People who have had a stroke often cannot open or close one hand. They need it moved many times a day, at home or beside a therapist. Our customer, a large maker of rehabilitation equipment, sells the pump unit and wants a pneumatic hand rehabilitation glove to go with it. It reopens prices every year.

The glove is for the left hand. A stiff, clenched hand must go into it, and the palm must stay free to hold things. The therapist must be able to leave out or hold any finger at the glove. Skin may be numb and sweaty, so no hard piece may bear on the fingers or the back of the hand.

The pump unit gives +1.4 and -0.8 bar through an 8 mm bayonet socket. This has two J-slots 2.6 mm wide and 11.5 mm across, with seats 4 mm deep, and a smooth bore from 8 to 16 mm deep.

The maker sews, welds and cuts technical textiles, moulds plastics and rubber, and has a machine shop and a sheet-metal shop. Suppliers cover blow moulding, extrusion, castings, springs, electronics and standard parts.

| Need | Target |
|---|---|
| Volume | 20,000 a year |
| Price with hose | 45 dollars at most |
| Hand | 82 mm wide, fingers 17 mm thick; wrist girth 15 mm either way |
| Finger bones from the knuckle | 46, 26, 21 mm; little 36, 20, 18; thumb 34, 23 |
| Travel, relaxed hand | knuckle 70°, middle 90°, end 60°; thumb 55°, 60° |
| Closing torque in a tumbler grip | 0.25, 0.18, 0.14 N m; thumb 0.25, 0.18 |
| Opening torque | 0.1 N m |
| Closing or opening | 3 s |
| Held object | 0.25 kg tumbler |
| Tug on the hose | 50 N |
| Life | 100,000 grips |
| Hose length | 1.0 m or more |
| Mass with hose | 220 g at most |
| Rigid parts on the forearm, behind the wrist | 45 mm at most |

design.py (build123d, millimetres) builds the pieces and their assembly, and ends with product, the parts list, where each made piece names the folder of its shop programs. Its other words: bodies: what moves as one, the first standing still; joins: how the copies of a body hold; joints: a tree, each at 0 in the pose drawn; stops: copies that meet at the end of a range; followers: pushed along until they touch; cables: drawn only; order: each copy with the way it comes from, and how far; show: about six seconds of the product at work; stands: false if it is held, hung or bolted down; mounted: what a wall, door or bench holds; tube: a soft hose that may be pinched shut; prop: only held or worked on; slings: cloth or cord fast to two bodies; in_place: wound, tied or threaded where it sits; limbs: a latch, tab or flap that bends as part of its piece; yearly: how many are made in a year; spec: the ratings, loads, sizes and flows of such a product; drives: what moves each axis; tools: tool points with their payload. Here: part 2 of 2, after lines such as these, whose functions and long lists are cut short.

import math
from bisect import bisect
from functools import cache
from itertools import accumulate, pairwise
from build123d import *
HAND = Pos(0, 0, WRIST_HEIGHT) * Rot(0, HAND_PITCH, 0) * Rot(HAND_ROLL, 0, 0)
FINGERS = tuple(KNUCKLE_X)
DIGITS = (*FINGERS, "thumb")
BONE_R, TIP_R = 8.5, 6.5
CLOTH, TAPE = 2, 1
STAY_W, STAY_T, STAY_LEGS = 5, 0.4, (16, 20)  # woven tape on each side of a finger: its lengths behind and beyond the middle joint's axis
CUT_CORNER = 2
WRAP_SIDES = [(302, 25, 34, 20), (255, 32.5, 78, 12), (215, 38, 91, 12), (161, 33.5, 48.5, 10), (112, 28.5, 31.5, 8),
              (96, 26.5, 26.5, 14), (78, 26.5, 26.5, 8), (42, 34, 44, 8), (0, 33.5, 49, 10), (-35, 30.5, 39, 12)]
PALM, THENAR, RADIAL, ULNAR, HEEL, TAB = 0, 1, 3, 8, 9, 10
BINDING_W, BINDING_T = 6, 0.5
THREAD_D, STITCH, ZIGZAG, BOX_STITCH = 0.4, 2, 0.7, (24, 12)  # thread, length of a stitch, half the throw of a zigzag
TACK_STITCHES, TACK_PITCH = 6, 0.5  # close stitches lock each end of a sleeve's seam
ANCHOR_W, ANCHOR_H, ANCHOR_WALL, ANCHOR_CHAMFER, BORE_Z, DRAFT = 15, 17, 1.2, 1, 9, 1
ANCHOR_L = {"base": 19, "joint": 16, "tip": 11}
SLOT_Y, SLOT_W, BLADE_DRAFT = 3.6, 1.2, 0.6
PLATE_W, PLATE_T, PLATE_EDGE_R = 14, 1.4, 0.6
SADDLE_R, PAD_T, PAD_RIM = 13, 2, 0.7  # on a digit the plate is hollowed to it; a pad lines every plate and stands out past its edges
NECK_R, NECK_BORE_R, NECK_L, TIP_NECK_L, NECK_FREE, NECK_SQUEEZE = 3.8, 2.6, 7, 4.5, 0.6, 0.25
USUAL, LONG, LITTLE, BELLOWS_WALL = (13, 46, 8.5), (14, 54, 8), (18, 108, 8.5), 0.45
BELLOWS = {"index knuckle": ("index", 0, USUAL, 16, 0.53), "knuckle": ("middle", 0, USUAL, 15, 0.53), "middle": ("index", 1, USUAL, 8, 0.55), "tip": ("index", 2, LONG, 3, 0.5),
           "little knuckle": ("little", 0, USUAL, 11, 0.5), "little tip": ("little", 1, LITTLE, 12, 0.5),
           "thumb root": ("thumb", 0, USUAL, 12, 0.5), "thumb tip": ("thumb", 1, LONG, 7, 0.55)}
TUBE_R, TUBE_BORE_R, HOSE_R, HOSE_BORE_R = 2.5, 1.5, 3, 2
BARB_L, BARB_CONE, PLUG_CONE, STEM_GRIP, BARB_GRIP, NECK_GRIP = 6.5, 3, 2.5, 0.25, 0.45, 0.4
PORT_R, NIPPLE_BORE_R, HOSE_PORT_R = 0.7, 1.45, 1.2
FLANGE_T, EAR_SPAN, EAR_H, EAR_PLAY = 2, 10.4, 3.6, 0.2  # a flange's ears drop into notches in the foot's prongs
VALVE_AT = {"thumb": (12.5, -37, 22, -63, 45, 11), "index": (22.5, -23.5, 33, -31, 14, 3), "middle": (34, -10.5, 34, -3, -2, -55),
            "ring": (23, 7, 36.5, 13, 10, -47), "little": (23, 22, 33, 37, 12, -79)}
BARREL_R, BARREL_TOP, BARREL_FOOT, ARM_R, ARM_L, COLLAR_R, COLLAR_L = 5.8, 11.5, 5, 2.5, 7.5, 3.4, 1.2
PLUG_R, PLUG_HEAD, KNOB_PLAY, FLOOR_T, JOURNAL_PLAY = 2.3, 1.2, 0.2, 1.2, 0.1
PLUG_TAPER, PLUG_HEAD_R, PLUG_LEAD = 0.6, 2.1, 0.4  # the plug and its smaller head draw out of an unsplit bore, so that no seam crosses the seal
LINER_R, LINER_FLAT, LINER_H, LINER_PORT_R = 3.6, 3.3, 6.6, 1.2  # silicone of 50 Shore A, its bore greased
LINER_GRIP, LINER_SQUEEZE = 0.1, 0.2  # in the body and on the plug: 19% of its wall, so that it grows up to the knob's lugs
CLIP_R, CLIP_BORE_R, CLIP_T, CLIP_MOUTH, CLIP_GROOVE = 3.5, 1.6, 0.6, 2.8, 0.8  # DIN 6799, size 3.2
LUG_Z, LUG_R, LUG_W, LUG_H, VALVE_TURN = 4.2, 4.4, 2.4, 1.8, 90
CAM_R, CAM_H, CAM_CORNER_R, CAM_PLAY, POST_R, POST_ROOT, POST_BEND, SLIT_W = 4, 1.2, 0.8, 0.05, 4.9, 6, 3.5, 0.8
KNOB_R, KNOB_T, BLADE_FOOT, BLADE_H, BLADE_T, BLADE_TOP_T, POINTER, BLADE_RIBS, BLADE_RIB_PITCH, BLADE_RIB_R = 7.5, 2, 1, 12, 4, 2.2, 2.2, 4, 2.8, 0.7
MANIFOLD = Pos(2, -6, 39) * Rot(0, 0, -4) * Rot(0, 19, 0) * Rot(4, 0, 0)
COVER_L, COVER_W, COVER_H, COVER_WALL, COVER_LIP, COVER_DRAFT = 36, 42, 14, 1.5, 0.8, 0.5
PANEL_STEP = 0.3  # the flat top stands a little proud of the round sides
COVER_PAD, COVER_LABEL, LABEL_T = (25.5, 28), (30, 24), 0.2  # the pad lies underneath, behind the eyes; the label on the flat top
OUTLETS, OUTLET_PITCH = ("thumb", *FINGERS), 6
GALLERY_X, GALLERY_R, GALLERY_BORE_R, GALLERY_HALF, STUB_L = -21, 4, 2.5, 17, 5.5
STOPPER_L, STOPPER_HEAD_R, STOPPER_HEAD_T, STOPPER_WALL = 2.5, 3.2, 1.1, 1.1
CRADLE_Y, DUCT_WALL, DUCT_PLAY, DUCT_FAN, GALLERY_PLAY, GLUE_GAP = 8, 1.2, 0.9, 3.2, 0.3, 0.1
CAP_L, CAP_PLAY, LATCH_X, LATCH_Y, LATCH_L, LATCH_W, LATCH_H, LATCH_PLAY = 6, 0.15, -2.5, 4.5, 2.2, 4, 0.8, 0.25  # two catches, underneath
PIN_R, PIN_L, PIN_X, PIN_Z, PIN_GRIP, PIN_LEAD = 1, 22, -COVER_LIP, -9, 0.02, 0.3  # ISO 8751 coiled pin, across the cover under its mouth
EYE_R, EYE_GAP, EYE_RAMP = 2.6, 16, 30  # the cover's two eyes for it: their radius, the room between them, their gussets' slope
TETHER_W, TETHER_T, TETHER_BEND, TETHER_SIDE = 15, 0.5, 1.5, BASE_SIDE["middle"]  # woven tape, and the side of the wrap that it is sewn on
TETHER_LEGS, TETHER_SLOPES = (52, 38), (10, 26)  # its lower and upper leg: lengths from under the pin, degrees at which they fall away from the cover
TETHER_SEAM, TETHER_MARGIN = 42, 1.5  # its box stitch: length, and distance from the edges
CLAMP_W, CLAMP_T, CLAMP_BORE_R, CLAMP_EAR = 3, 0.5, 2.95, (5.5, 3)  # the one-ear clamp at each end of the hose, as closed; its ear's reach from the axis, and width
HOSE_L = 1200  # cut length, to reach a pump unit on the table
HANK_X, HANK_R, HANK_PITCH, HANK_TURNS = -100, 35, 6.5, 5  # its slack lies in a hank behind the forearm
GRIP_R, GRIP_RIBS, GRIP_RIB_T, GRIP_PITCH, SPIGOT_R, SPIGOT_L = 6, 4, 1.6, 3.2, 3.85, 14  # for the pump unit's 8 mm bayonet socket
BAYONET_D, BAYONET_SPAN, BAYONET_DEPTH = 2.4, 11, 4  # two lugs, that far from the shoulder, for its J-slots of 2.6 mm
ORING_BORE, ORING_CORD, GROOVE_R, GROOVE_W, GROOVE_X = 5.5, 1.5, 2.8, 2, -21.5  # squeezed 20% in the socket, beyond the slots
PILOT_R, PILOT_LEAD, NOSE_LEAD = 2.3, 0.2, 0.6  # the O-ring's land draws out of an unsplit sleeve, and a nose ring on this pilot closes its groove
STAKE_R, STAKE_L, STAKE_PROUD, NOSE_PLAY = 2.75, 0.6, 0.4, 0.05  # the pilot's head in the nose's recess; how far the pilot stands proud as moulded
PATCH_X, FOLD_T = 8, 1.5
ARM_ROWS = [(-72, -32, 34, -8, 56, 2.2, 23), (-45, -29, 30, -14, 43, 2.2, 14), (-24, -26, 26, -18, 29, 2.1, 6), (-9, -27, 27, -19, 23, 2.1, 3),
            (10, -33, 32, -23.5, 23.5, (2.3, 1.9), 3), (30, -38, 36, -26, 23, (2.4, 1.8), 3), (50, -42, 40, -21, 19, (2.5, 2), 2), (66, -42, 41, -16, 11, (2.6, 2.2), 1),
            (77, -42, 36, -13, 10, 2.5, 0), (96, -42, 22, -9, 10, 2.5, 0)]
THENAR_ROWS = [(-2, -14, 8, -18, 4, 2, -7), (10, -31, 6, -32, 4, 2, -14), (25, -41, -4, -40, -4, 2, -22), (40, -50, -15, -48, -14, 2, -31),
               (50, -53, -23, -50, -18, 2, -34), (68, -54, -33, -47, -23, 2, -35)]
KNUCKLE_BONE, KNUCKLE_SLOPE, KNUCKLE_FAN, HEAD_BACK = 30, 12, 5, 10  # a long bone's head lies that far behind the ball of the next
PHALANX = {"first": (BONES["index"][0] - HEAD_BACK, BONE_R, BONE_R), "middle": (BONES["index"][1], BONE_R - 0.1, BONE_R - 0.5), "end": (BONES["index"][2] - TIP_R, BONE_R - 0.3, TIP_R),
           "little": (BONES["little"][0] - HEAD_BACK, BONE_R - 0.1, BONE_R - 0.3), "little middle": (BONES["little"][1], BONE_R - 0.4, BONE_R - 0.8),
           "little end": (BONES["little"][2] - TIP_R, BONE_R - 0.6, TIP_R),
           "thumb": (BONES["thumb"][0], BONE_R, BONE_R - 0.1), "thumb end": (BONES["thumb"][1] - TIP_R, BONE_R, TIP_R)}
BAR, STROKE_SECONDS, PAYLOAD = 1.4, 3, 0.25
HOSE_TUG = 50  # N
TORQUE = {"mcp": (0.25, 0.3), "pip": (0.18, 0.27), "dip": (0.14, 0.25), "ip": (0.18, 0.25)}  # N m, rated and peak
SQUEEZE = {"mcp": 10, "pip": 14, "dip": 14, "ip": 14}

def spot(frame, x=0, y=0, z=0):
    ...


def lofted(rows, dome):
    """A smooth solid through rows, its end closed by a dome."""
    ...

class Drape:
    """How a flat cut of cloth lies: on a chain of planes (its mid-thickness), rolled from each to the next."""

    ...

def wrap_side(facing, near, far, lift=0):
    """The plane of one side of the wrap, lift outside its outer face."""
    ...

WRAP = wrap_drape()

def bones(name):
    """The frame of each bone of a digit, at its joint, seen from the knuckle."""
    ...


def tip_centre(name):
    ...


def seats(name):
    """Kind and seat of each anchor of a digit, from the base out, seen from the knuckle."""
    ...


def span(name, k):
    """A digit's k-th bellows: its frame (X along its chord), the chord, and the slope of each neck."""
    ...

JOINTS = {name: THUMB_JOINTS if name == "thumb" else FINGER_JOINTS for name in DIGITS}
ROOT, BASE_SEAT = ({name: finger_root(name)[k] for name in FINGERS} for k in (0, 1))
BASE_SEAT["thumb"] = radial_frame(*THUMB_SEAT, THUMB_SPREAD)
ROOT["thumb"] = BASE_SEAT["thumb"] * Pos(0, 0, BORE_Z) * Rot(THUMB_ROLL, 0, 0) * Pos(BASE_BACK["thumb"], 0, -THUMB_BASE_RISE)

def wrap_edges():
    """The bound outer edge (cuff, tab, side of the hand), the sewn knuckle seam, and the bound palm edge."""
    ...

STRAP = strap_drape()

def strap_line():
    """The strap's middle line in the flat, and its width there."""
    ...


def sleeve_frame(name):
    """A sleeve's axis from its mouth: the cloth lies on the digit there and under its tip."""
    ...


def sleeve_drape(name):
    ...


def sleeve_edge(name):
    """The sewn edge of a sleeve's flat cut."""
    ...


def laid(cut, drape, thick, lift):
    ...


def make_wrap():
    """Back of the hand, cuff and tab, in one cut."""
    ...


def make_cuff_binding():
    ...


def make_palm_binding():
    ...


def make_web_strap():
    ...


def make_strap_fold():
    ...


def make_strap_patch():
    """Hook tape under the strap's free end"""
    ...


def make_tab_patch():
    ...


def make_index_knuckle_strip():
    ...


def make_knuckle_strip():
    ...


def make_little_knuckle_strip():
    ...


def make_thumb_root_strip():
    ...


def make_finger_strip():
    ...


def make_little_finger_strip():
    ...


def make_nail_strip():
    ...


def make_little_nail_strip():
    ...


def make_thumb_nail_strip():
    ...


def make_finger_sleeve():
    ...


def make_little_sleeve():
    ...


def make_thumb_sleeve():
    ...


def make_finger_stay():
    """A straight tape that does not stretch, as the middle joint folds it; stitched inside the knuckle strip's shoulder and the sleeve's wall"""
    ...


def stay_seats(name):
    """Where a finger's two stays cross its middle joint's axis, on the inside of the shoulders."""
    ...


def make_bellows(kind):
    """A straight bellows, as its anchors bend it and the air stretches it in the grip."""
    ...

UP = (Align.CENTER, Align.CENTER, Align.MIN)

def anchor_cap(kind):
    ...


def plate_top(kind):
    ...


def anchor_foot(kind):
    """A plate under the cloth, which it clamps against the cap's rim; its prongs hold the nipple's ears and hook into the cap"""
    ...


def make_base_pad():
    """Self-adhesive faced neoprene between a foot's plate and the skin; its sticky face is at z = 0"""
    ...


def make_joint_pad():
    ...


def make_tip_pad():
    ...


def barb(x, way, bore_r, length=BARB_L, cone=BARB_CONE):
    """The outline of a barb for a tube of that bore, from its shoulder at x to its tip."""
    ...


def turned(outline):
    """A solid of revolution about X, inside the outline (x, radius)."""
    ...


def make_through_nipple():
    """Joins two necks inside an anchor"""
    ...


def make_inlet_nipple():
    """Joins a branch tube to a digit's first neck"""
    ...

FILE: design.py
def make_tip_plug():
    """Closes a digit's last neck; its ears lie in the middle of the anchor, like a nipple's"""
    face = FLANGE_T / 2
    with BuildPart() as plug:
        add(turned([*reversed(barb(-face, -1, NECK_BORE_R, TIP_NECK_L, PLUG_CONE)), (-face, NECK_R), (face, NECK_R)]))
        Box(FLANGE_T, EAR_SPAN, EAR_H)
        add(turned([(-face - TIP_NECK_L, NIPPLE_BORE_R), (-face, NIPPLE_BORE_R - 0.1)]), mode=Mode.SUBTRACT)
    return plug.part


LINER_Z, CLIP_Z = FLOOR_T - BARREL_FOOT, -BARREL_FOOT - KNOB_PLAY - CLIP_T


def plug_radius(z):
    return PLUG_R + z * math.tan(math.radians(PLUG_TAPER))


def liner_room(height, grip=0):
    """The liner's outside: two flats keep its holes on the ports."""
    with BuildPart() as room:
        with BuildSketch(Plane.XY.offset(LINER_Z)):
            Circle(LINER_R + grip)
            Rectangle(4 * LINER_R, 2 * (LINER_FLAT + grip), mode=Mode.INTERSECT)
        extrude(amount=height, taper=-BLADE_DRAFT)
    return room.part


def make_valve_body():
    arm = [(ARM_L - COLLAR_L, ARM_R), (ARM_L - COLLAR_L, COLLAR_R), (ARM_L, COLLAR_R), *barb(ARM_L, 1, TUBE_BORE_R)]
    with BuildPart() as body:
        for reach in (BARREL_TOP, -BARREL_FOOT):
            with BuildSketch():
                Circle(BARREL_R)
            extrude(amount=reach, taper=DRAFT)
        add(turned([*((-x, r) for x, r in reversed(arm)), *arm]))
        add(liner_room(BARREL_TOP - LINER_Z), mode=Mode.SUBTRACT)
        Cylinder(plug_radius(LINER_Z) + JOURNAL_PLAY, 4 * BARREL_TOP, mode=Mode.SUBTRACT)
        Cylinder(PORT_R, 4 * (ARM_L + BARB_L), rotation=(0, 90, 0), mode=Mode.SUBTRACT)
        with BuildSketch(Plane.XY.offset(LUG_Z - KNOB_PLAY)):  # the quarters in which the knob's lugs run
            with PolarLocations(0, 2), Locations((-LUG_W / 2, -LUG_W / 2)):
                Rectangle(KNOB_R, KNOB_R, align=Align.MIN)
            Circle(LUG_R + KNOB_PLAY, mode=Mode.INTERSECT)
        extrude(amount=BARREL_TOP, taper=-BLADE_DRAFT, mode=Mode.SUBTRACT)
        with BuildSketch(Plane.XY.offset(POST_ROOT)):  # above the lugs, slits free two thin posts between these quarters
            with PolarLocations(0, 2, 90), Locations((LUG_W / 2, LUG_W / 2)):
                Rectangle(KNOB_R, KNOB_R, align=Align.MIN)
            Circle(POST_R, mode=Mode.SUBTRACT)
            with PolarLocations(0, 2), Locations((-LUG_W / 2 - KNOB_PLAY, -LUG_W / 2 - KNOB_PLAY)):
                Rectangle(KNOB_R, SLIT_W, align=Align.MIN)
                Rectangle(SLIT_W, KNOB_R, align=Align.MIN)
        extrude(amount=BARREL_TOP, taper=-BLADE_DRAFT, mode=Mode.SUBTRACT)
        with Locations((0, 0, BARREL_TOP - CAM_H)), PolarLocations(CAM_R - CAM_CORNER_R, 2, 135):  # a groove in each post, for the cam
            Cylinder(CAM_CORNER_R + CAM_PLAY, CAM_H, align=UP, mode=Mode.SUBTRACT)
    return body.part


def make_valve_liner():
    """Seals round both ports and the plug, and brakes the knob between its detents"""
    with BuildPart() as liner:
        add(liner_room(LINER_H, LINER_GRIP))
        Cylinder(PLUG_R - LINER_SQUEEZE, 4 * LINER_H, mode=Mode.SUBTRACT)
        Cylinder(LINER_PORT_R, 4 * LINER_R, rotation=(0, 90, 0), mode=Mode.SUBTRACT)
    return liner.part


def make_valve_knob():
    """Knob and plug in one; the blade lies along the passage."""
    disc, groove = BARREL_TOP + KNOB_PLAY, CLIP_Z + CLIP_GROOVE
    seal = lambda z: (plug_radius(z), z)
    blade = lambda t, back, point: [(-back, t / 2), (-point, 0.5), (-point, -0.5), (-back, -t / 2), (back, -t / 2), (back + 1, -t / 4), (back + 1, t / 4), (back, t / 2)]
    with BuildPart() as knob:
        with BuildSketch(Plane.XZ):
            Polygon((0, CLIP_Z - PLUG_HEAD), (PLUG_HEAD_R - PLUG_LEAD, CLIP_Z - PLUG_HEAD), (PLUG_HEAD_R, CLIP_Z - PLUG_HEAD / 2), (PLUG_HEAD_R, CLIP_Z),
                    (CLIP_BORE_R, CLIP_Z), (CLIP_BORE_R, groove), (PLUG_HEAD_R, groove), seal(groove + PLUG_LEAD), seal(disc),
                    (BARREL_R, disc), (KNOB_R, disc + 0.3), (KNOB_R, disc + KNOB_T - 0.3), (KNOB_R - 0.5, disc + KNOB_T), (0, disc + KNOB_T + 0.4), align=None)
        revolve(axis=Axis.Z)
        for z, shape in ((BLADE_FOOT, blade(BLADE_T, KNOB_R - 1.8, KNOB_R + POINTER)), (BLADE_H, blade(BLADE_TOP_T, KNOB_R - 2.2, KNOB_R))):
            with BuildSketch(Plane.XY.offset(disc + z)):
                Polygon(*shape, align=None)
        loft()
        lean = math.degrees(math.atan2((BLADE_T - BLADE_TOP_T) / 2, BLADE_H - BLADE_FOOT))
        for way in (1, -1):
            with Locations(Pos(0, way * (BLADE_T / 2 - 0.3), disc + 1.2) * Rot(way * lean, 0, 0)):
                with GridLocations(BLADE_RIB_PITCH, 0, BLADE_RIBS, 1):
                    Cone(BLADE_RIB_R, BLADE_RIB_R - (BLADE_H - 2) * math.tan(math.radians(BLADE_DRAFT)), BLADE_H - 2, align=UP)
        with BuildSketch(Plane.XY.offset(LUG_Z)):  # two lugs, which are the stops
            Circle(LUG_R)
            Rectangle(2 * KNOB_R, LUG_W, mode=Mode.INTERSECT)
        extrude(amount=LUG_H)
        with BuildSketch(Plane.XY.offset(disc)):  # the detents' cam
            across = math.sqrt(2) * (CAM_R - CAM_CORNER_R) + 2 * CAM_CORNER_R
            RectangleRounded(across, across, CAM_CORNER_R)
        extrude(amount=-CAM_H)
        Cylinder(PORT_R, 4 * PLUG_R, rotation=(0, 90, 0), mode=Mode.SUBTRACT)
    return knob.part


def make_e_clip():
    with BuildPart() as clip:
        with BuildSketch():
            Circle(CLIP_R)
            Circle(CLIP_BORE_R, mode=Mode.SUBTRACT)
            Rectangle(CLIP_R, CLIP_MOUTH, align=(Align.MIN, Align.CENTER), mode=Mode.SUBTRACT)
        extrude(amount=CLIP_T)
    return clip.part


OUTLET_Y = {name: (k - 2) * OUTLET_PITCH for k, name in enumerate(OUTLETS)}


def gallery_taper(radius, length):
    return Solid.make_cone(radius, radius - length * math.tan(math.radians(COVER_DRAFT)), length)


def distributor_bores():
    """The gallery, the five outlets and the inlet."""
    tip = STUB_L + BARB_L
    return (Plane((0, GALLERY_HALF, 0), z_dir=(0, -1, 0)) * gallery_taper(GALLERY_BORE_R, 2 * GALLERY_HALF - COVER_WALL),
            [Solid.make_cylinder(PORT_R, tip, Plane((0, y, 0), z_dir=(1, 0, 0))) for y in OUTLET_Y.values()],
            Solid.make_cylinder(HOSE_PORT_R, tip, Plane((0, 0, 0), z_dir=(-1, 0, 0))))


def make_distributor():
    """One inlet, five outlets"""
    gallery, outlets, inlet = distributor_bores()
    with BuildPart() as comb:
        Cylinder(GALLERY_R, 2 * GALLERY_HALF, rotation=(90, 0, 0))
        with Locations(*((0, y, 0) for y in OUTLET_Y.values())):
            add(turned([(0, TUBE_R - 0.2), (STUB_L, TUBE_R - 0.2), *barb(STUB_L, 1, TUBE_BORE_R)]))
        add(turned([*reversed(barb(-STUB_L, -1, HOSE_BORE_R)), (-STUB_L, HOSE_R), (0, HOSE_R)]))
        add([gallery, *outlets, inlet], mode=Mode.SUBTRACT)
    return comb.part


def make_gallery_stopper():
    """Cemented into the end from which the gallery's core is drawn; its head seats on that end, 1.8 mm before its tip would reach an outlet"""
    with BuildPart() as stopper:
        add(gallery_taper(GALLERY_BORE_R - GLUE_GAP / 2, STOPPER_L))
        chamfer(stopper.edges().sort_by(Axis.Z)[-1], 0.3)
        Cylinder(GALLERY_BORE_R - STOPPER_WALL, STOPPER_L, align=UP, mode=Mode.SUBTRACT)
        with Locations((0, 0, -STOPPER_HEAD_T)):
            Cylinder(STOPPER_HEAD_R, STOPPER_HEAD_T, align=UP)
    return stopper.part


def stadium(width, height, x0, x1):
    """A block with fully rounded sides, drafted from x0 to x1."""
    less = 2 * abs(x1 - x0) * math.tan(math.radians(COVER_DRAFT))
    with BuildPart() as block:
        for x, shrink in ((x0, 0), (x1, less)):
            with BuildSketch(Plane.YZ.offset(x)):
                SlotOverall(width - shrink, height - shrink)
        loft()
    return block.part


def latch_rooms(x0, x1, width):
    """A room from x0 to x1 under the cap at each of its catches."""
    with BuildPart() as rooms:
        with Locations(*((x0, way * LATCH_Y, COVER_WALL + 2 * CAP_PLAY - COVER_H / 2) for way in (1, -1))):
            Box(x1 - x0, width, COVER_H, align=(Align.MIN, Align.CENTER, Align.MAX))
    return rooms.part


def cover_eyes():
    """Two gusseted eyes under the mouth carry the tether's pin"""
    eye_t = (PIN_L - EYE_GAP) / 2
    with BuildPart() as eyes:
        with BuildSketch(Plane.XZ):
            with Locations(Pos(PIN_X, PIN_Z) * Rot(0, 0, -EYE_RAMP)):
                Circle(EYE_R)
                Rectangle(COVER_H, 2 * EYE_R, align=(Align.MAX, Align.CENTER))
        extrude(amount=PIN_L, both=True)
        with BuildSketch(Plane.YZ.offset(PIN_X)):
            with Locations((0, (COVER_WALL - COVER_H) / 2)), GridLocations(EYE_GAP + eye_t, 0, 2, 1):
                Rectangle(eye_t, COVER_H, align=(Align.CENTER, Align.MAX))
        extrude(amount=COVER_H, both=True, taper=DRAFT, mode=Mode.INTERSECT)
    return eyes.part


def eye_bore():
    """The pin's hole through both eyes, with a lead-in at each end"""
    half = [(PIN_L / 2 - PIN_LEAD, PIN_R), (PIN_L / 2, PIN_R + PIN_LEAD)]
    return Pos(PIN_X, 0, PIN_Z) * Rot(0, 0, 90) * turned([*((-x, r) for x, r in reversed(half)), *half])

def make_manifold_cover():
    with BuildPart() as cover:
        add(stadium(COVER_W, COVER_H, 0, -COVER_L))
        fillet(cover.faces().sort_by(Axis.X)[0].edges(), COVER_LIP)
        for x in (COVER_LIP, COVER_L - COVER_LIP):
            less = 2 * x * math.tan(math.radians(COVER_DRAFT))
            with BuildSketch(Plane.YZ.offset(-x)):
                Rectangle(COVER_W - COVER_H - less, (COVER_H - less) / 2 + PANEL_STEP, align=(Align.CENTER, Align.MIN))
        loft()
        add(stadium(COVER_W - 2 * COVER_WALL, COVER_H - 2 * COVER_WALL, 0, COVER_WALL - COVER_L), mode=Mode.SUBTRACT)
        with BuildSketch(Plane.YZ.offset(1 - COVER_L)):  # two ribs cradle the gallery
            with GridLocations(2 * CRADLE_Y, 0, 2, 1):
                Rectangle(COVER_WALL, COVER_H - COVER_WALL)
        extrude(amount=COVER_L + GALLERY_X - GALLERY_R / 2 - 1, taper=COVER_DRAFT)
        with Locations((GALLERY_X, 0, 0)):
            Cylinder(GALLERY_R, 2 * CRADLE_Y + 4, rotation=(90, 0, 0), mode=Mode.SUBTRACT)
        with Locations((-COVER_L, 0, 0)):
            Cylinder(HOSE_R + 0.2, 4 * COVER_WALL, rotation=(0, 90, 0), mode=Mode.SUBTRACT)
        add(latch_rooms(LATCH_X - LATCH_L - LATCH_PLAY, LATCH_X + LATCH_PLAY, LATCH_W + 2 * LATCH_PLAY), mode=Mode.SUBTRACT)
        add(cover_eyes())
        add(eye_bore(), mode=Mode.SUBTRACT)
    return cover.part


def make_cover_pad():
    """Self-adhesive faced neoprene, for when a tug tips the cover onto the forearm; its sticky face is at z = 0, its back edge at x = 0"""
    with BuildPart() as pad:
        with BuildSketch():
            RectangleRounded(*COVER_PAD, CUT_CORNER, align=(Align.MIN, Align.CENTER))
        extrude(amount=-PAD_T)
    return pad.part


def make_cover_label():
    """Tells the wearer how to let the air out of every digit"""
    with BuildPart() as label:
        with BuildSketch():
            RectangleRounded(*COVER_LABEL, CUT_CORNER)
        extrude(amount=LABEL_T)
    return label.part


DUCT = (4 * OUTLET_PITCH + 2 * (TUBE_R + DUCT_FAN), 2 * (TUBE_R + DUCT_PLAY))
DUCT_END = GALLERY_X + math.sqrt(GALLERY_R ** 2 - (DUCT[1] / 2) ** 2)


def duct_room():
    return stadium(*(size + 0.25 for size in DUCT), 0, DUCT_END)


def make_manifold_cap():
    """Snaps into the cover's mouth; its duct guides the tubes and holds the gallery in the cradle."""
    with BuildPart() as cap:
        add(stadium(*(size - 2 * (COVER_WALL + CAP_PLAY) for size in (COVER_W, COVER_H)), 0, -CAP_L))
        under = COVER_WALL + CAP_PLAY - COVER_H / 2
        for way in (1, -1):
            with BuildSketch(Plane.XZ.offset(way * LATCH_Y)):
                Polygon((LATCH_X, under + 1), (LATCH_X - LATCH_L, under + 1), (LATCH_X - LATCH_L, under + 0.05), (LATCH_X - 0.5, under - LATCH_H), (LATCH_X, under - LATCH_H), align=None)
            extrude(amount=LATCH_W / 2, both=True)
        add(stadium(*(size + 2 * DUCT_WALL + 0.3 for size in DUCT), 0, DUCT_END + GALLERY_PLAY))
        add(duct_room(), mode=Mode.SUBTRACT)
        with Locations((GALLERY_X, 0, 0)):
            Cylinder(GALLERY_R + GALLERY_PLAY, COVER_W, rotation=(90, 0, 0), mode=Mode.SUBTRACT)
    return cap.part


TETHER_PIN = MANIFOLD * Pos(PIN_X, 0, PIN_Z)


def make_tether_pin():
    with BuildPart() as pin:
        Cylinder(PIN_R + PIN_GRIP, PIN_L, rotation=(90, 0, 0))
        chamfer(pin.edges().filter_by(GeomType.CIRCLE), PIN_LEAD)
    return pin.part


def tether_drape():
    """Back along the wrap, up and round the pin, and forward again on top of itself."""
    loop_r, under, over = PIN_R + PIN_GRIP + TETHER_T / 2, TETHER_SLOPES[0] - 180, TETHER_SLOPES[1]
    lower, upper = (wrap_side(*WRAP_SIDES[TETHER_SIDE][:3], layer * TETHER_T) for layer in (0.5, 1.5))
    loop = [Plane(TETHER_PIN * Rot(0, turn, 0) * Pos(0, 0, loop_r)) for turn in (under, (under + over) / 2, over)]
    return Drape([-lower, *loop, upper], [TETHER_BEND, loop_r, loop_r, -TETHER_BEND])


TETHER = tether_drape()
TETHER_START = TETHER.sides[1].inverse() * TETHER.planes[1].location * Pos(-TETHER_LEGS[0])  # its front end in the flat, X along the tape


def make_tether():
    """A loop of tape, sewn on while the wrap is flat. It runs on to the base anchors, so that the neoprene under the tubes cannot stretch"""
    with BuildSketch() as cut:
        with Locations(TETHER_START):
            Rectangle(sum(TETHER_LEGS), TETHER_W, align=(Align.MIN, Align.CENTER))
    return laid(cut.sketch, TETHER, TETHER_T, 0)


GRIP_L = (GRIP_RIBS - 1) * GRIP_PITCH + GRIP_RIB_T
PLUG_END, PILOT_ROOT = -GRIP_L - SPIGOT_L, GROOVE_X - GROOVE_W / 2


def make_hose_plug(staked=True):
    """Pushed into the pump unit's socket and twisted; the air's 7 N seat its lugs, which bear 200 N, in the hooks of the slots. The hose ends at x = 0"""
    head = [(PLUG_END, STAKE_R), (PLUG_END + STAKE_L, STAKE_R), (PLUG_END + STAKE_L, PILOT_R)]
    lead = [(PLUG_END - STAKE_PROUD, PILOT_R - PILOT_LEAD), (PLUG_END - STAKE_PROUD + 2 * PILOT_LEAD, PILOT_R)]
    pilot = [*(head if staked else lead), (PILOT_ROOT, PILOT_R)]
    land = [(PILOT_ROOT, GROOVE_R), (PILOT_ROOT + GROOVE_W, GROOVE_R), (PILOT_ROOT + GROOVE_W, SPIGOT_R)]
    ribs = [p for k in range(GRIP_RIBS) for x in (k * GRIP_PITCH - GRIP_L,) for p in ((x, SPIGOT_R), (x + 0.1, GRIP_R), (x + GRIP_RIB_T - 0.1, GRIP_R), (x + GRIP_RIB_T, SPIGOT_R))]
    with BuildPart() as plug:
        add(turned([*pilot, *land, *ribs, *barb(0, 1, HOSE_BORE_R)]))
        with Locations((-GRIP_L - BAYONET_DEPTH, 0, 0)):
            Cylinder(BAYONET_D / 2, BAYONET_SPAN, rotation=(90, 0, 0))
        chamfer([edge for edge in plug.edges(Select.LAST) if abs(abs(edge.center().Y) - BAYONET_SPAN / 2) < 0.01], 0.3)
        Cylinder(HOSE_PORT_R, -4 * PLUG_END, rotation=(0, 90, 0), mode=Mode.SUBTRACT)
    return plug.part


def make_plug_nose():
    """The outer wall of the O-ring's groove. It seats on the plug's shoulder, and the hollow pilot's end is staked ultrasonically into its recess"""
    with BuildPart() as nose:
        add(turned([(PLUG_END, SPIGOT_R - NOSE_LEAD), (PLUG_END + 2 * NOSE_LEAD, SPIGOT_R), (PILOT_ROOT, SPIGOT_R)]))
        Cylinder(PILOT_R + NOSE_PLAY, -4 * PLUG_END, rotation=(0, 90, 0), mode=Mode.SUBTRACT)
        add(turned([(PLUG_END, STAKE_R), (PLUG_END + STAKE_L, STAKE_R)]), mode=Mode.SUBTRACT)
    return nose.part


def make_o_ring():
    with BuildPart() as ring:
        Torus((ORING_BORE + ORING_CORD) / 2, ORING_CORD / 2)
    return ring.part


VALVE = {name: Pos(x, y, z) * Rot(0, 0, yaw) * Rot(0, pitch, 0) * Rot(roll, 0, 0) for name, (x, y, z, yaw, pitch, roll) in VALVE_AT.items()}


def tube_line(start, leaves, end, arrives):
    """Straight for leaves from the start frame, and for arrives up to the end frame; an easy curve between."""
    a, b = spot(start, leaves), spot(end, -arrives)
    ease = (b - a).length * 0.35
    return [Edge.make_line(start.position, a), Edge.make_bezier(a, spot(start, leaves + ease), spot(end, -arrives - ease), b), Edge.make_line(b, end.position)]


def tube(line, radius=TUBE_R, bore_r=TUBE_BORE_R, shoulder=None):
    """A tube along a line; it swells over the barb that stands on the frame shoulder."""
    with BuildPart() as length:
        with BuildSketch(Plane(line[0] @ 0, z_dir=line[0] % 0)):
            Circle(radius)
            Circle(bore_r, mode=Mode.SUBTRACT)
        sweep(path=Wire(line))
        if shoulder is not None:
            with BuildSketch(Plane(shoulder * Pos(BARB_L - BARB_CONE))):
                Polygon((-BARB_CONE / 2, radius - STEM_GRIP), (BARB_CONE - BARB_GRIP, radius - STEM_GRIP), (0, radius + BARB_GRIP), align=None)
            revolve(axis=shoulder.x_axis)
    return length.part


def feed_line(name):
    return tube_line(MANIFOLD * Pos(GALLERY_X + STUB_L, OUTLET_Y[name]), BARB_L, VALVE[name] * Pos(-ARM_L), BARB_L)


def branch_line(name):
    return tube_line(VALVE[name] * Pos(ARM_L), BARB_L, BASE_SEAT[name] * Pos(-FLANGE_T / 2, 0, BORE_Z), (ANCHOR_L["base"] - FLANGE_T) / 2)


def make_feed_tube(name):
    return tube(feed_line(name), shoulder=VALVE[name] * Rot(0, 0, 180) * Pos(ARM_L))


def make_branch_tube(name):
    return tube(branch_line(name), shoulder=VALVE[name] * Pos(ARM_L))


HOSE_START = GALLERY_X - STUB_L
HOSE_TAIL = HOSE_L - (HOSE_START - HANK_X) - HANK_TURNS * math.pi * math.hypot(2 * HANK_R, HANK_PITCH / 2)
HOSE_END = Pos(HANK_X - HOSE_TAIL, HANK_TURNS * HANK_PITCH)
CLAMP_X = (BARB_L - BARB_CONE) / 2  # from a barb's shoulder to the middle of its stem


def make_hose():
    """Straight along the forearm, round the hank, and on to the plug."""
    hank = [Vector(HANK_X, k * HANK_PITCH / 2, k % 2 * 2 * HANK_R) for k in range(2 * HANK_TURNS + 1)]
    turns = [Edge.make_tangent_arc(a, (1 if k % 2 else -1, 0, 0), b) for k, (a, b) in enumerate(pairwise(hank))]
    return tube([Edge.make_line((HOSE_START, 0, 0), hank[0]), *turns, Edge.make_line(hank[-1], HOSE_END.position)], HOSE_R, HOSE_BORE_R)


def make_hose_clamp():
    """Crimped on the hose behind a barb's crest. Its ear lies sideways: between the cradle's ribs at the distributor, below the grip's rim at the plug"""
    with BuildPart() as clamp:
        with BuildSketch(Plane.YZ):
            for inset, mode in ((0, Mode.ADD), (CLAMP_T, Mode.SUBTRACT)):
                Circle(CLAMP_BORE_R + CLAMP_T - inset, mode=mode)
                RectangleRounded(CLAMP_EAR[0] - inset, CLAMP_EAR[1] - 2 * inset, 2 * CLAMP_T - inset, align=(Align.MIN, Align.CENTER), mode=mode)
        extrude(amount=CLAMP_W / 2, both=True)
    return clamp.part


# ---------------------------------------------------------------- the wearer

def bone(length, r0, r1):
    """A round-ended limb along X, from one joint's centre to the next."""
    with BuildPart() as limb:
        with BuildSketch():
            with Locations((length, 0)):
                Circle(r1)
            Circle(r0)
            make_hull()
            split(bisect_by=Plane.XZ, keep=Keep.BOTTOM)
        revolve(axis=Axis.X)
    return limb.part


def make_hand():
    with BuildPart() as hand:
        add(lofted(ARM_ROWS, 10))
        add(lofted(THENAR_ROWS, 12))
        for k, name in enumerate(FINGERS):
            add(ROOT[name] * Rot(0, 0, 180 + (k - 1.5) * KNUCKLE_FAN) * Rot(0, KNUCKLE_SLOPE, 0) * Pos(HEAD_BACK) * bone(KNUCKLE_BONE, BONE_R - 0.2, TIP_R))
    return hand.part


def make_phalanx(kind):
    return bone(*PHALANX[kind])


# ---------------------------------------------------------------- where everything stands

def on_digit(name, frame=Location()):
    return HAND * ROOT[name] * frame


def anchors(kind):
    """The seat of each anchor of that kind, digit by digit."""
    return [on_digit(name, seat) for name in DIGITS for what, seat in seats(name) if what == kind]


def pads(kind):
    """The underside of each such anchor's plate."""
    return [seat * Pos(0, 0, plate_top(kind) - PLATE_T) for seat in anchors(kind)]


STRAP_PATCH = STRAP.sides[0] * Pos(PATCH_X, 0, -CLOTH / 2 - TAPE)
COVER_PAD_SEAT = Pos(0, 0, -COVER_H / 2) * Rot(0, COVER_DRAFT, 0) * Pos(-COVER_L - PAD_RIM)  # both follow the cover's draft
COVER_LABEL_SEAT = Pos(0, 0, COVER_H / 2 + PANEL_STEP) * Rot(0, -COVER_DRAFT, 0) * Pos(-COVER_L / 2)
LONG_FINGERS = FINGERS[:3]

if __name__ == "__main__":
    cap, foot = ({kind: make(kind) for kind in ANCHOR_L} for make in (anchor_cap, anchor_foot))
    arched = {kind: make_bellows(kind) for kind in BELLOWS}
    phalanx = {kind: make_phalanx(kind) for kind in PHALANX}
    knuckle_strip, finger_strip, nail_strip, sleeve = make_knuckle_strip(), make_finger_strip(), make_nail_strip(), make_finger_sleeve()
    base_pad, joint_pad, tip_pad, stay = make_base_pad(), make_joint_pad(), make_tip_pad(), make_finger_stay()
    inlet, nipple, tip_plug = make_inlet_nipple(), make_through_nipple(), make_tip_plug()
    valve_body, valve_liner, valve_knob, e_clip = make_valve_body(), make_valve_liner(), make_valve_knob(), make_e_clip()
    manifold, hose_clamp = HAND * MANIFOLD, make_hose_clamp()
    assembly = Compound(children=[
        HAND * make_hand(),  # Hand-1
        *[on_digit(name, bones(name)[0]) * phalanx["first"] for name in LONG_FINGERS],  # First phalanx
        *[on_digit(name, bones(name)[1]) * phalanx["middle"] for name in LONG_FINGERS],  # Middle phalanx
        *[on_digit(name, bones(name)[2]) * phalanx["end"] for name in LONG_FINGERS],  # End phalanx
        on_digit("little", bones("little")[0]) * phalanx["little"],  # Little phalanx-1
        on_digit("little", bones("little")[1]) * phalanx["little middle"],  # Little middle phalanx-1
        on_digit("little", bones("little")[2]) * phalanx["little end"],  # Little end phalanx-1
        on_digit("thumb", bones("thumb")[0]) * phalanx["thumb"],  # Thumb phalanx-1
        on_digit("thumb", bones("thumb")[1]) * phalanx["thumb end"],  # Thumb end phalanx-1
        HAND * make_wrap(),  # Wrap-1
        HAND * make_cuff_binding(),  # Cuff binding-1
        HAND * make_palm_binding(),  # Palm binding-1
        HAND * make_web_strap(),  # Web strap-1
        HAND * make_strap_fold(),  # Strap fold-1
        HAND * STRAP_PATCH * make_strap_patch(),  # Strap patch-1
        HAND * make_tab_patch(),  # Tab patch-1
        on_digit("index") * make_index_knuckle_strip(),  # Index knuckle strip-1
        *[on_digit(name) * knuckle_strip for name in LONG_FINGERS[1:]],  # Knuckle strip
        *[on_digit(name) * finger_strip for name in LONG_FINGERS],  # Finger strip
        *[on_digit(name) * nail_strip for name in LONG_FINGERS],  # Nail strip
        *[on_digit(name) * sleeve for name in LONG_FINGERS],  # Finger sleeve
        on_digit("little") * make_little_knuckle_strip(),  # Little knuckle strip-1
        on_digit("little") * make_little_finger_strip(),  # Little finger strip-1
        on_digit("little") * make_little_nail_strip(),  # Little nail strip-1
        on_digit("little") * make_little_sleeve(),  # Little sleeve-1
        on_digit("thumb") * make_thumb_root_strip(),  # Thumb root strip-1
        on_digit("thumb") * make_thumb_nail_strip(),  # Thumb nail strip-1
        on_digit("thumb") * make_thumb_sleeve(),  # Thumb sleeve-1
        *[on_digit(name, seat) * stay for name in FINGERS for seat in stay_seats(name)],  # Finger stay
        *[seat * base_pad for seat in pads("base")],  # Base pad
        *[seat * joint_pad for seat in pads("joint")],  # Joint pad
        *[seat * tip_pad for seat in pads("tip")],  # Tip pad
        *[seat * foot["base"] for seat in anchors("base")],  # Base foot
        *[seat * foot["joint"] for seat in anchors("joint")],  # Joint foot
        *[seat * foot["tip"] for seat in anchors("tip")],  # Tip foot
        *[seat * cap["base"] for seat in anchors("base")],  # Base cap
        *[seat * cap["joint"] for seat in anchors("joint")],  # Joint cap
        *[seat * cap["tip"] for seat in anchors("tip")],  # Tip cap
        *[seat * Pos(0, 0, BORE_Z) * inlet for seat in anchors("base")],  # Inlet nipple
        *[seat * Pos(0, 0, BORE_Z) * nipple for seat in anchors("joint")],  # Through nipple
        *[seat * Pos(0, 0, BORE_Z) * tip_plug for seat in anchors("tip")],  # Tip plug
        on_digit("index", span("index", 0)[0]) * arched["index knuckle"],  # Index knuckle bellows-1
        *[on_digit(name, span(name, 0)[0]) * arched["knuckle"] for name in LONG_FINGERS[1:]],  # Knuckle bellows
        *[on_digit(name, span(name, 1)[0]) * arched["middle"] for name in LONG_FINGERS],  # Middle bellows
        *[on_digit(name, span(name, 2)[0]) * arched["tip"] for name in LONG_FINGERS],  # Tip bellows
        on_digit("little", span("little", 0)[0]) * arched["little knuckle"],  # Little knuckle bellows-1
        on_digit("little", span("little", 1)[0]) * arched["little tip"],  # Little tip bellows-1
        on_digit("thumb", span("thumb", 0)[0]) * arched["thumb root"],  # Thumb root bellows-1
        on_digit("thumb", span("thumb", 1)[0]) * arched["thumb tip"],  # Thumb tip bellows-1
        *[HAND * VALVE[name] * valve_body for name in DIGITS],  # Valve body
        *[HAND * VALVE[name] * valve_liner for name in DIGITS],  # Valve liner
        *[HAND * VALVE[name] * valve_knob for name in DIGITS],  # Valve knob
        *[HAND * VALVE[name] * Pos(0, 0, CLIP_Z) * Rot(0, 0, 90) * e_clip for name in DIGITS],  # E-clip
        HAND * make_feed_tube("index"),  # Index feed tube-1
        HAND * make_feed_tube("middle"),  # Middle feed tube-1
        HAND * make_feed_tube("ring"),  # Ring feed tube-1
        HAND * make_feed_tube("little"),  # Little feed tube-1
        HAND * make_feed_tube("thumb"),  # Thumb feed tube-1
        HAND * make_branch_tube("index"),  # Index branch tube-1
        HAND * make_branch_tube("middle"),  # Middle branch tube-1
        HAND * make_branch_tube("ring"),  # Ring branch tube-1
        HAND * make_branch_tube("little"),  # Little branch tube-1
        HAND * make_branch_tube("thumb"),  # Thumb branch tube-1
        manifold * Pos(GALLERY_X) * make_distributor(),  # Distributor-1
        manifold * Pos(GALLERY_X, GALLERY_HALF) * Rot(90, 0, 0) * make_gallery_stopper(),  # Gallery stopper-1
        manifold * make_manifold_cover(),  # Manifold cover-1
        manifold * make_manifold_cap(),  # Manifold cap-1
        manifold * COVER_PAD_SEAT * make_cover_pad(),  # Cover pad-1
        manifold * COVER_LABEL_SEAT * make_cover_label(),  # Cover label-1
        HAND * make_tether(),  # Tether-1
        HAND * TETHER_PIN * make_tether_pin(),  # Tether pin-1
        manifold * make_hose(),  # Hose-1
        manifold * Pos(HOSE_START - CLAMP_X) * hose_clamp,  # Hose clamp-1
        manifold * HOSE_END * Pos(CLAMP_X) * hose_clamp,  # Hose clamp-2
        manifold * HOSE_END * make_hose_plug(),  # Hose plug-1
        manifold * HOSE_END * make_plug_nose(),  # Plug nose-1
        manifold * HOSE_END * Pos(GROOVE_X) * Rot(0, 90, 0) * make_o_ring(),  # O-ring-1
    ])


# ---------------------------------------------------------------- the product

def xyz(frame, x=0, y=0, z=0):
    return [round(v, 3) for v in spot(frame, x, y, z)]


def way(frame, x=0, y=0, z=0):
    return [round(v, 5) for v in (spot(frame, x, y, z) - frame.position).normalized()]


def made(material, finish, *names, **more):
    return {name: {"folder": name.lower().replace(" ", "_"), "material": material, "finish": finish, **more} for name in names}


def copies(name):
    """A digit's copies, each list from the wrist outward."""
    n = DIGITS.index(name) + 1
    owners = [digit for digit in DIGITS for kind, _ in seats(digit) if kind == "joint"]
    joint_numbers = [k for k, digit in enumerate(owners, 1) if digit == name]
    links = ["hand", *(f"{name} {joint} link" for joint in JOINTS[name])]
    row = lambda base, joint, tip: [f"{base}-{n}", *(f"{joint}-{k}" for k in joint_numbers), f"{tip}-{n}"]
    own = {"feet": row("Base foot", "Joint foot", "Tip foot"), "caps": row("Base cap", "Joint cap", "Tip cap"), "nipples": row("Inlet nipple", "Through nipple", "Tip plug"),
           "valve": f"Valve body-{n}", "liner": f"Valve liner-{n}", "knob": f"Valve knob-{n}", "clip": f"E-clip-{n}",
           "feed": f"{name.title()} feed tube-1", "branch": f"{name.title()} branch tube-1",
           "pads": row("Base pad", "Joint pad", "Tip pad"), "stays": [f"Finger stay-{k}" for k in (2 * n - 1, 2 * n) if name in FINGERS],
           "links": links, "carriers": [*links[:len(joint_numbers) + 1], links[-1]]}
    if name == "thumb":
        return {**own, "bones": ["Thumb phalanx-1", "Thumb end phalanx-1"], "strips": ["Thumb root strip-1", "Thumb nail strip-1"], "sleeve": "Thumb sleeve-1",
                "bellows": ["Thumb root bellows-1", "Thumb tip bellows-1"]}
    if name == "little":
        return {**own, "bones": ["Little phalanx-1", "Little middle phalanx-1", "Little end phalanx-1"], "sleeve": "Little sleeve-1",
                "strips": ["Little knuckle strip-1", "Little finger strip-1", "Little nail strip-1"], "bellows": ["Little knuckle bellows-1", "Little tip bellows-1"]}
    knuckle = lambda what: f"Index knuckle {what}-1" if name == "index" else f"Knuckle {what}-{n - 1}"
    return {**own, "bones": [f"First phalanx-{n}", f"Middle phalanx-{n}", f"End phalanx-{n}"], "sleeve": f"Finger sleeve-{n}",
            "strips": [knuckle("strip"), f"Finger strip-{n}", f"Nail strip-{n}"], "bellows": [knuckle("bellows"), f"Middle bellows-{n}", f"Tip bellows-{n}"]}


def pose(opened=(), closed=()):
    """Straightens some digits and closes others."""
    return {f"{name} {joint}": -drawn if name in opened else SQUEEZE[joint] for name in (*opened, *closed) for joint, (drawn, _) in JOINTS[name].items()}


def valves(names, angle):
    return {f"{name} valve": angle for name in names}


def put(copy, frame, x=0, y=0, z=0, travel=25):
    return {"put": [copy], "from": way(frame, x, y, z), "travel": travel}


def stitches(line, throw=0, inset=0, pitch=STITCH):
    """The needle's points along a line of the flat cut, inset from it and thrown to each side in turn."""
    count = round(line.length / pitch)
    return [line @ (k / count) + Vector(0, 0, 1).cross(line % (k / count)) * (throw * (-1) ** k - inset) for k in range(count + 1)]


def thread(points, finish, on=lambda k: "hand"):
    """A seam's thread through points in the hand's frame; on names the link that carries each."""
    ways = [after - before for before, after in zip([points[0], *points], [*points[1:], points[-1]])]
    return {"d": THREAD_D, "finish": finish, "through": [[on(k), xyz(HAND, *at), way(HAND, *ahead)] for k, (at, ahead) in enumerate(zip(points, ways))]}


def tip_seam(name):
    """The zigzag along a sleeve's edge, from a bar tack at its mouth round the tip and back to another."""
    drape, links, edge = sleeve_drape(name), copies(name)["links"], Edge.make_spline(sleeve_edge(name))
    tack = TACK_STITCHES * TACK_PITCH / edge.length
    runs = ((0, tack, TACK_PITCH), (tack, 1 - tack, STITCH), (1 - tack, 1, TACK_PITCH))
    needle = [p for start, end, pitch in runs for p in stitches(edge.trim(start, end), ZIGZAG, -2 * ZIGZAG, pitch)[:-1]]
    points = [spot(ROOT[name], *drape.lying(p, (CLOTH + THREAD_D) / 2)) for p in needle]
    end_bone = (ROOT[name] * bones(name)[-1]).inverse()
    return thread(points, THREAD, lambda k: links[-1 if spot(end_bone, *points[k]).X > 0 else -2])


def tether_seam():
    """A box stitch through the tether and the wrap; from the upper leg's end to the loop it takes both legs."""
    frame = TETHER.sides[0] * TETHER_START
    lap = spot(frame.inverse(), *TETHER.lying(spot(TETHER_START, sum(TETHER_LEGS)), 0)).X
    box = Pos(TETHER_MARGIN + TETHER_SEAM / 2) * RectangleRounded(TETHER_SEAM, TETHER_W - 2 * TETHER_MARGIN, TETHER_MARGIN)
    return thread([spot(frame, p.X, p.Y, -TETHER_T * (1.5 if p.X > lap - STITCH else 0.5) - THREAD_D / 2) for p in stitches(box.wire())], DARK_THREAD)


def seams():
    """The threads that show: a box stitch at each end of the strap, its fold, the knuckle seam, the bindings, the sleeves, the tether."""
    top, line = (CLOTH + THREAD_D) / 2, [at for at, _ in strap_line()]
    box = stitches(RectangleRounded(*BOX_STITCH, 1.5).wire())
    ends = [Plane(end, x_dir=inward - end).location * Pos(PATCH_X) for end, inward in (line[:2], line[:-3:-1])]
    boxes = [[STRAP.lying(spot(end, p.X, p.Y), top) for p in box] for end in ends]
    fold = [STRAP.lying(p, top + FOLD_T) for p in stitches(Edge.make_line(line[4] + (line[5] - line[4]) * 0.1, line[5]))]
    knuckles = [WRAP.lying(p, top) for p in stitches(Edge.make_spline(wrap_edges()[1]), ZIGZAG, ZIGZAG)]
    bound = [[WRAP.lying(p, top + BINDING_T) for p in stitches(Edge.make_spline(edge), ZIGZAG, BINDING_W - 2 * ZIGZAG)] for edge in wrap_edges()[::2]]
    return [*(thread(points, THREAD) for points in (*boxes, fold)), thread(knuckles, ORANGE), *(thread(points, DARK_THREAD) for points in bound), *map(tip_seam, DIGITS), tether_seam()]


ORANGE, THREAD, DARK_THREAD, SKIN, BLACK = "#f9992e fabric", "#c4621a fabric", "#38383a fabric", "#e6b491 plastic", "black fabric"
manifold = HAND * MANIFOLD
bodies, joints, drives, stops, slings, tools, flows = {"hand": ["Hand-1"]}, [], [], [], [], [], []
joins = [["Cuff binding-1", "Wrap-1", "sew"], ["Palm binding-1", "Wrap-1", "sew"], ["Strap fold-1", "Web strap-1", "sew"],
         ["Strap patch-1", "Web strap-1", "sew"], ["Tab patch-1", "Wrap-1", "sew"], ["Web strap-1", "Wrap-1", "sew"],
         ["Gallery stopper-1", "Distributor-1", "glue"], ["Manifold cap-1", "Manifold cover-1", "snap"],
         ["Cover pad-1", "Manifold cover-1", "glue"], ["Cover label-1", "Manifold cover-1", "glue"],
         ["Tether-1", "Wrap-1", "sew"], ["Tether pin-1", "Manifold cover-1", "press"], ["Hose clamp-1", "Hose-1", "crimp"], ["Hose clamp-2", "Hose-1", "crimp"],
         ["Tether-1", "Tether pin-1", "linked"],  # the sewn loop passes through the closed ring of pin, eyes and floor
         ["Hose-1", "Distributor-1", "press"], ["Hose-1", "Hose plug-1", "press"], ["Hose plug-1", "Plug nose-1", "stake"]]
limbs, followers, sewing, chains, plumbing = [], [], [], [], []

for name in DIGITS:
    c, valve = copies(name), HAND * VALVE[name]
    places = [on_digit(name, seat) for _, seat in seats(name)]
    for k, (joint, (drawn, full)) in enumerate(JOINTS[name].items()):
        on, moves, frame = *c["links"][k:k + 2], on_digit(name, bones(name)[k])
        air = min(k, len(c["bellows"]) - 1)  # the little finger's outer bellows works both its outer joints
        bodies[moves] = [c["bones"][k]]
        # The hinge is the wearer's joint; the bellows over it and the cloth round it only flex
        joints.append({"name": f"{name} {joint}", "type": "hinge", "on": on, "moves": moves, "at": xyz(frame), "axis": way(frame, y=1),
                       "range": [-drawn, full - drawn], "flexes": c["bellows"][air]})
        # The bones keep their length and the bellows over them grows, so the joint bends. A digit's bellows share their air and cannot be set one by one
        rated, peak = TORQUE[joint]
        if k == air:
            drives.append({"joint": f"{name} {joint}", "by": [c["nipples"][k], c["bellows"][k]], "rated": rated, "peak": peak, "speed": round(full / STROKE_SECONDS)})
        else:  # that bellows stands on the first bone and pushes the sleeve round; the end joint shares its torque and has no drive of its own
            drives[-1]["by"], joints[-1]["holds_by"] = [c["bellows"][air], c["sleeve"]], "load"
    # Cloth and bellows are fast to the links at both their ends; they stretch, and it is the wearer's joint that ends the range
    for strip, before, ends in zip(c["strips"], ["Wrap-1", *c["strips"]], pairwise(c["links"])):
        bodies[ends[1]].append(strip)
        slings.append([strip, *ends])
        joins.append([strip, before, "sew"])
    for carrier, *anchor in zip(c["carriers"], c["pads"], c["feet"], c["caps"], c["nipples"]):
        bodies[carrier] += anchor
    for k, (bellows, (inner, outer)) in enumerate(zip(c["bellows"], pairwise(c["carriers"]))):
        bodies[outer if outer == c["links"][k + 1] else inner].append(bellows)
        slings.append([bellows, inner, outer])
        joins += [[bellows, c["nipples"][k], "press"], [bellows, c["nipples"][k + 1], "press"], [bellows, c["caps"][k + 1], "press"]]
    bodies[c["links"][-2]] += [c["sleeve"], *c["stays"]]
    slings += [[c["sleeve"], *c["links"][-2:]], *([stay, *c["links"][1:3]] for stay in c["stays"])]
    joins += [[c["sleeve"], c["strips"][-1], "sew"],
              [c["feet"][-1], c["strips"][-1], "clamp"],  # plate and cap close on the cloth by CLOTH_SQUEEZE
              *([stay, cloth, "sew"] for stay in c["stays"] for cloth in (c["strips"][0], c["sleeve"])),
              *([pad_copy, foot_copy, "glue"] for pad_copy, foot_copy in zip(c["pads"], c["feet"])),
              *([cap_copy, foot_copy, "snap"] for cap_copy, foot_copy in zip(c["caps"], c["feet"])),
              [c["liner"], c["valve"], "press"], [c["feed"], "Distributor-1", "press"], [c["feed"], c["valve"], "press"],
              [c["branch"], c["valve"], "press"], [c["branch"], c["nipples"][0], "press"]]
    bodies[f"{name} knob"] = [c["knob"], c["clip"]]  # the stopcock itself hangs in its two tubes, and is steadied by a finger when turned
    joints.append({"name": f"{name} valve", "type": "hinge", "on": "hand", "moves": f"{name} knob", "at": xyz(valve), "axis": way(valve, z=1),
                   "range": [0, VALVE_TURN], "holds_by": [c["knob"], c["liner"]]})
    stops += [{"joint": f"{name} valve", "at": angle, "between": [c["knob"], c["valve"]]} for angle in (0, VALVE_TURN)]
    for k, side in enumerate((1, -1), 1):
        post, middle = f"{name} detent post {k}", side * (LINER_R + POST_R) / 2 / math.sqrt(2)
        near, far = sorted((side * LUG_W / 2, side * BARREL_R))
        limbs.append({"name": post, "of": c["valve"], "box": [[-far, near, POST_ROOT + CAM_PLAY], [-near, far, BARREL_TOP]],
                      "at": xyz(valve, -middle, middle, POST_ROOT), "axis": way(valve, -side, -side), "range": [0, POST_BEND]})
        followers.append({"joint": post, "between": [c["valve"], c["knob"]], "toward": -1})
    tools.append({"on": c["bones"][-1], "at": xyz(on_digit(name, tip_centre(name)), z=-TIP_R), "payload_kg": PAYLOAD / len(DIGITS)})
    flows.append({"of": "air", "bar": BAR, "in": xyz(manifold * HOSE_END, GROOVE_X), "out": xyz(places[-1], -TIP_NECK_L, 0, BORE_Z),
                  "open": valves([name], 0), "shut": valves([name], VALVE_TURN), "bore": 2 * PORT_R - 0.1})
    under_first = {"thumb": (1, 0), "little": (0, 1, 2)}.get(name, (0, 2, 1))
    sewing += [*(put(copy, place, z=1) for row in ("pads", "feet") for copy, place in zip(c[row], places)),
               *(put(stay, on_digit(name, bones(name)[0]), z=1) for stay in c["stays"]),
               *(put(c["strips"][k], on_digit(name, bones(name)[k]), z=1, travel=40) for k in under_first),
               put(c["sleeve"], on_digit(name, sleeve_frame(name)), z=-1)]
    chains += [*(put(copy, place, z=1) for copy, place in zip(c["nipples"], places)),
               *(put(copy, on_digit(name, span(name, k)[0]), z=1) for k, copy in enumerate(c["bellows"]))]
    stopcock = [{"put": [c["valve"]]}, put(c["liner"], valve, z=1), put(c["knob"], valve, z=1), put(c["clip"], valve, y=-1, travel=10)]
    plumbing += [put(c["branch"], places[0], z=1), {"group": f"{name} stopcock", "steps": stopcock}, put(f"@{name} stopcock", valve, z=1),
                 *(put(copy, place, z=1) for copy, place in zip(c["caps"], places))]

# On the bench, tubes, hose and clamp go on the bare distributor one at a time, in sight, and are leak-tested. Only then are cap and cover slid on from the free ends.
manifold_steps = [{"put": ["Distributor-1"]}, put("Gallery stopper-1", manifold, y=1),
                  *(put(copies(name)["feed"], manifold, x=1, travel=10) for name in OUTLETS), put("Hose-1", manifold, x=-1, travel=10), {"put": ["Hose clamp-1"], "along": "Hose-1"},
                  put("Manifold cap-1", manifold, x=1, travel=50), {"put": ["Manifold cover-1"], "along": "Hose-1"},
                  put("Cover pad-1", manifold, z=-1), put("Cover label-1", manifold, z=1),
                  {"put": ["Hose clamp-2"], "along": "Hose-1"},  # threaded on open, and crimped once the plug is in
                  {"group": "plug", "steps": [{"put": ["Hose plug-1"]}, put("O-ring-1", manifold, x=-1), put("Plug nose-1", manifold, x=-1)]}, put("@plug", manifold, x=-1)]

product = {
    "name": "Pneumatic hand rehabilitation glove",
    "yearly": 20000,
    "pieces": {
        **{name: {"bought": "wearer's left hand", "prop": True, "finish": SKIN}
           for name in ("Hand", *(f"{kind.capitalize()} phalanx" for kind in PHALANX))},
        **made("fabric", BLACK, "Wrap", "Strap patch", "Tab patch", "Base pad", "Joint pad", "Tip pad", "Cover pad"),
        "Finger stay": {"bought": f"woven polyester stay tape {STAY_W} x {STAY_T}, cut to {sum(STAY_LEGS)} mm", "material": "fabric", "finish": ORANGE},
        **{name: {"bought": "stretch binding tape, cut to length", "material": "fabric", "finish": BLACK} for name in ("Cuff binding", "Palm binding")},
        **made("fabric", ORANGE, "Web strap", "Strap fold", "Index knuckle strip", "Knuckle strip", "Finger strip", "Nail strip", "Finger sleeve",
               "Little knuckle strip", "Little finger strip", "Little nail strip", "Little sleeve", "Thumb root strip", "Thumb nail strip", "Thumb sleeve"),
        # The actuators come ready from a blow moulder, since this shop does not blow TPE. Like the tubes they are straight, and are drawn as they lie.
        **{f"{kind.capitalize()} bellows": {"bought": f"blown TPE bellows actuator {2 * crest_r:g} x {free}, {folds} folds, wall {BELLOWS_WALL}, 90 Shore A", "material": "TPE", "finish": "black rubber"}
           for kind, (_, _, (folds, free, crest_r), *_) in BELLOWS.items()},
        **made("ABS", "white plastic", *(f"{kind.title()} {what}" for kind in ANCHOR_L for what in ("cap", "foot"))),
        **made("acetal (POM)", "white plastic", "Inlet nipple", "Through nipple", "Tip plug", "Plug nose"),
        **made("acetal (POM)", "white plastic", "Hose plug", set=True),
        **made("acetal (POM)", "black plastic", "Valve body"),
        **made("acetal (POM)", "#ffa513 plastic", "Valve knob"),
        **made("silicone", "white rubber", "Valve liner"),
        "E-clip": {"bought": "DIN6799 3.2", "finish": "blackened steel"},
        **made("ABS", "black plastic", "Distributor", "Gallery stopper"),
        **made("ABS", "#3a3a3e plastic", "Manifold cover", "Manifold cap"),
        "Cover label": {"bought": f"self-adhesive polyester label {COVER_LABEL[0]} x {COVER_LABEL[1]}, printed 'Pull the plug, then open every stopcock'", "finish": "white plastic"},
        **{f"{name.title()} {what} tube": {"bought": f"TPU air tube 3 x 5, cut to {Wire(line(name)).length:.0f} mm", "material": "TPU", "finish": "black plastic", "tube": 2 * TUBE_R}
           for name in DIGITS for what, line in (("feed", feed_line), ("branch", branch_line))},
        "Hose": {"bought": f"TPU air hose 4 x 6, cut to {HOSE_L} mm", "material": "TPU", "finish": "black plastic", "tube": 2 * HOSE_R},
        "Hose clamp": {"bought": f"one-ear hose clamp 5.6 to 6.6, band {CLAMP_W} x {CLAMP_T}", "material": "stainless steel 304", "finish": "stainless steel"},
        "Tether": {"bought": f"woven polyester webbing {TETHER_W} x {TETHER_T}, hot-cut to {sum(TETHER_LEGS)} mm", "material": "fabric", "finish": BLACK},
        "Tether pin": {"bought": f"coiled spring pin, light duty, ISO 8751 {2 * PIN_R} x {PIN_L}", "material": "stainless spring steel 301", "finish": "blackened steel"},
        "O-ring": {"bought": "ORING 5.5x1.5", "material": "rubber NBR", "finish": "black rubber"},
    },
    "bodies": bodies,
    "joins": joins,
    "joints": joints,
    "stops": stops,
    "limbs": limbs,
    "followers": followers,
    "slings": slings,
    "drives": drives,
    "tools": tools,
    # Supply: air only, +1.4 to -0.8 bar, from the pump unit in its own case; the glove holds no wire, board or sensor.
    # Hose plug > hose > distributor > feed tube > stopcock > branch tube > a digit's bellows in series > tip plug.
    # Pressure lengthens the bellows and bends the digit; suction shortens them and straightens it; a shut stopcock holds it.
    "cables": seams(),
    "order": [
        {"put": ["Hand-1", *(copy for name in DIGITS for copy in copies(name)["bones"])]},
        *sewing,
        {"put": ["Wrap-1"], "in_place": "wound"},
        {"put": ["Cuff binding-1"], "in_place": "wound"},  # both bindings are fed along the edge as they are sewn
        {"put": ["Palm binding-1"], "in_place": "wound"},
        put("Tether-1", HAND, z=1), put("Strap patch-1", HAND * STRAP_PATCH, z=1), put("Tab patch-1", HAND * WRAP.sides[TAB + 1], z=1),
        {"put": ["Web strap-1"], "in_place": "wound"},
        put("Strap fold-1", HAND * STRAP.sides[3], z=1, travel=10),
        *chains,
        *plumbing,
        {"group": "manifold", "steps": manifold_steps}, put("@manifold", manifold, x=-1),  # its soft tubes are pushed on the stopcocks in the open
        put("Tether pin-1", manifold, y=1, travel=40),  # squeezed in with pliers, through one eye and the tether's loop into the other
    ],
    "show": [
        {"move": pose(opened=DIGITS), "seconds": 1},  # suction: the hand opens
        {"move": pose(closed=DIGITS), "seconds": 1.2},  # pressure: it grips
        {"move": pose(opened=DIGITS), "seconds": 1.1},
        {"move": valves(["index", "middle"], VALVE_TURN), "seconds": 0.4},  # two digits are shut off, and stay straight
        {"move": pose(closed=("ring", "little", "thumb")), "seconds": 1.1},
        {"move": {**valves(["middle"], 0), **pose(closed=["middle"])}, "seconds": 0.9},  # the index points alone
        {"move": {**valves(["index"], 0), **pose(closed=["index"])}, "seconds": 0.9},  # all stopcocks are open again
    ],
    "stands": False,
    "mounted": ["Hand-1"],  # the wearer's arm carries it
    "spec": {"grams": 172, "flows": flows, "loads": [*({"in": copy, "bar": BAR} for copy in ("Distributor-1", "Valve body-1", "Knuckle bellows-1")),
                                                     {"on": "Manifold cover-1", "newtons": HOSE_TUG, "way": way(manifold, x=-1), "at": xyz(manifold, GALLERY_X - GALLERY_R)}]},
}
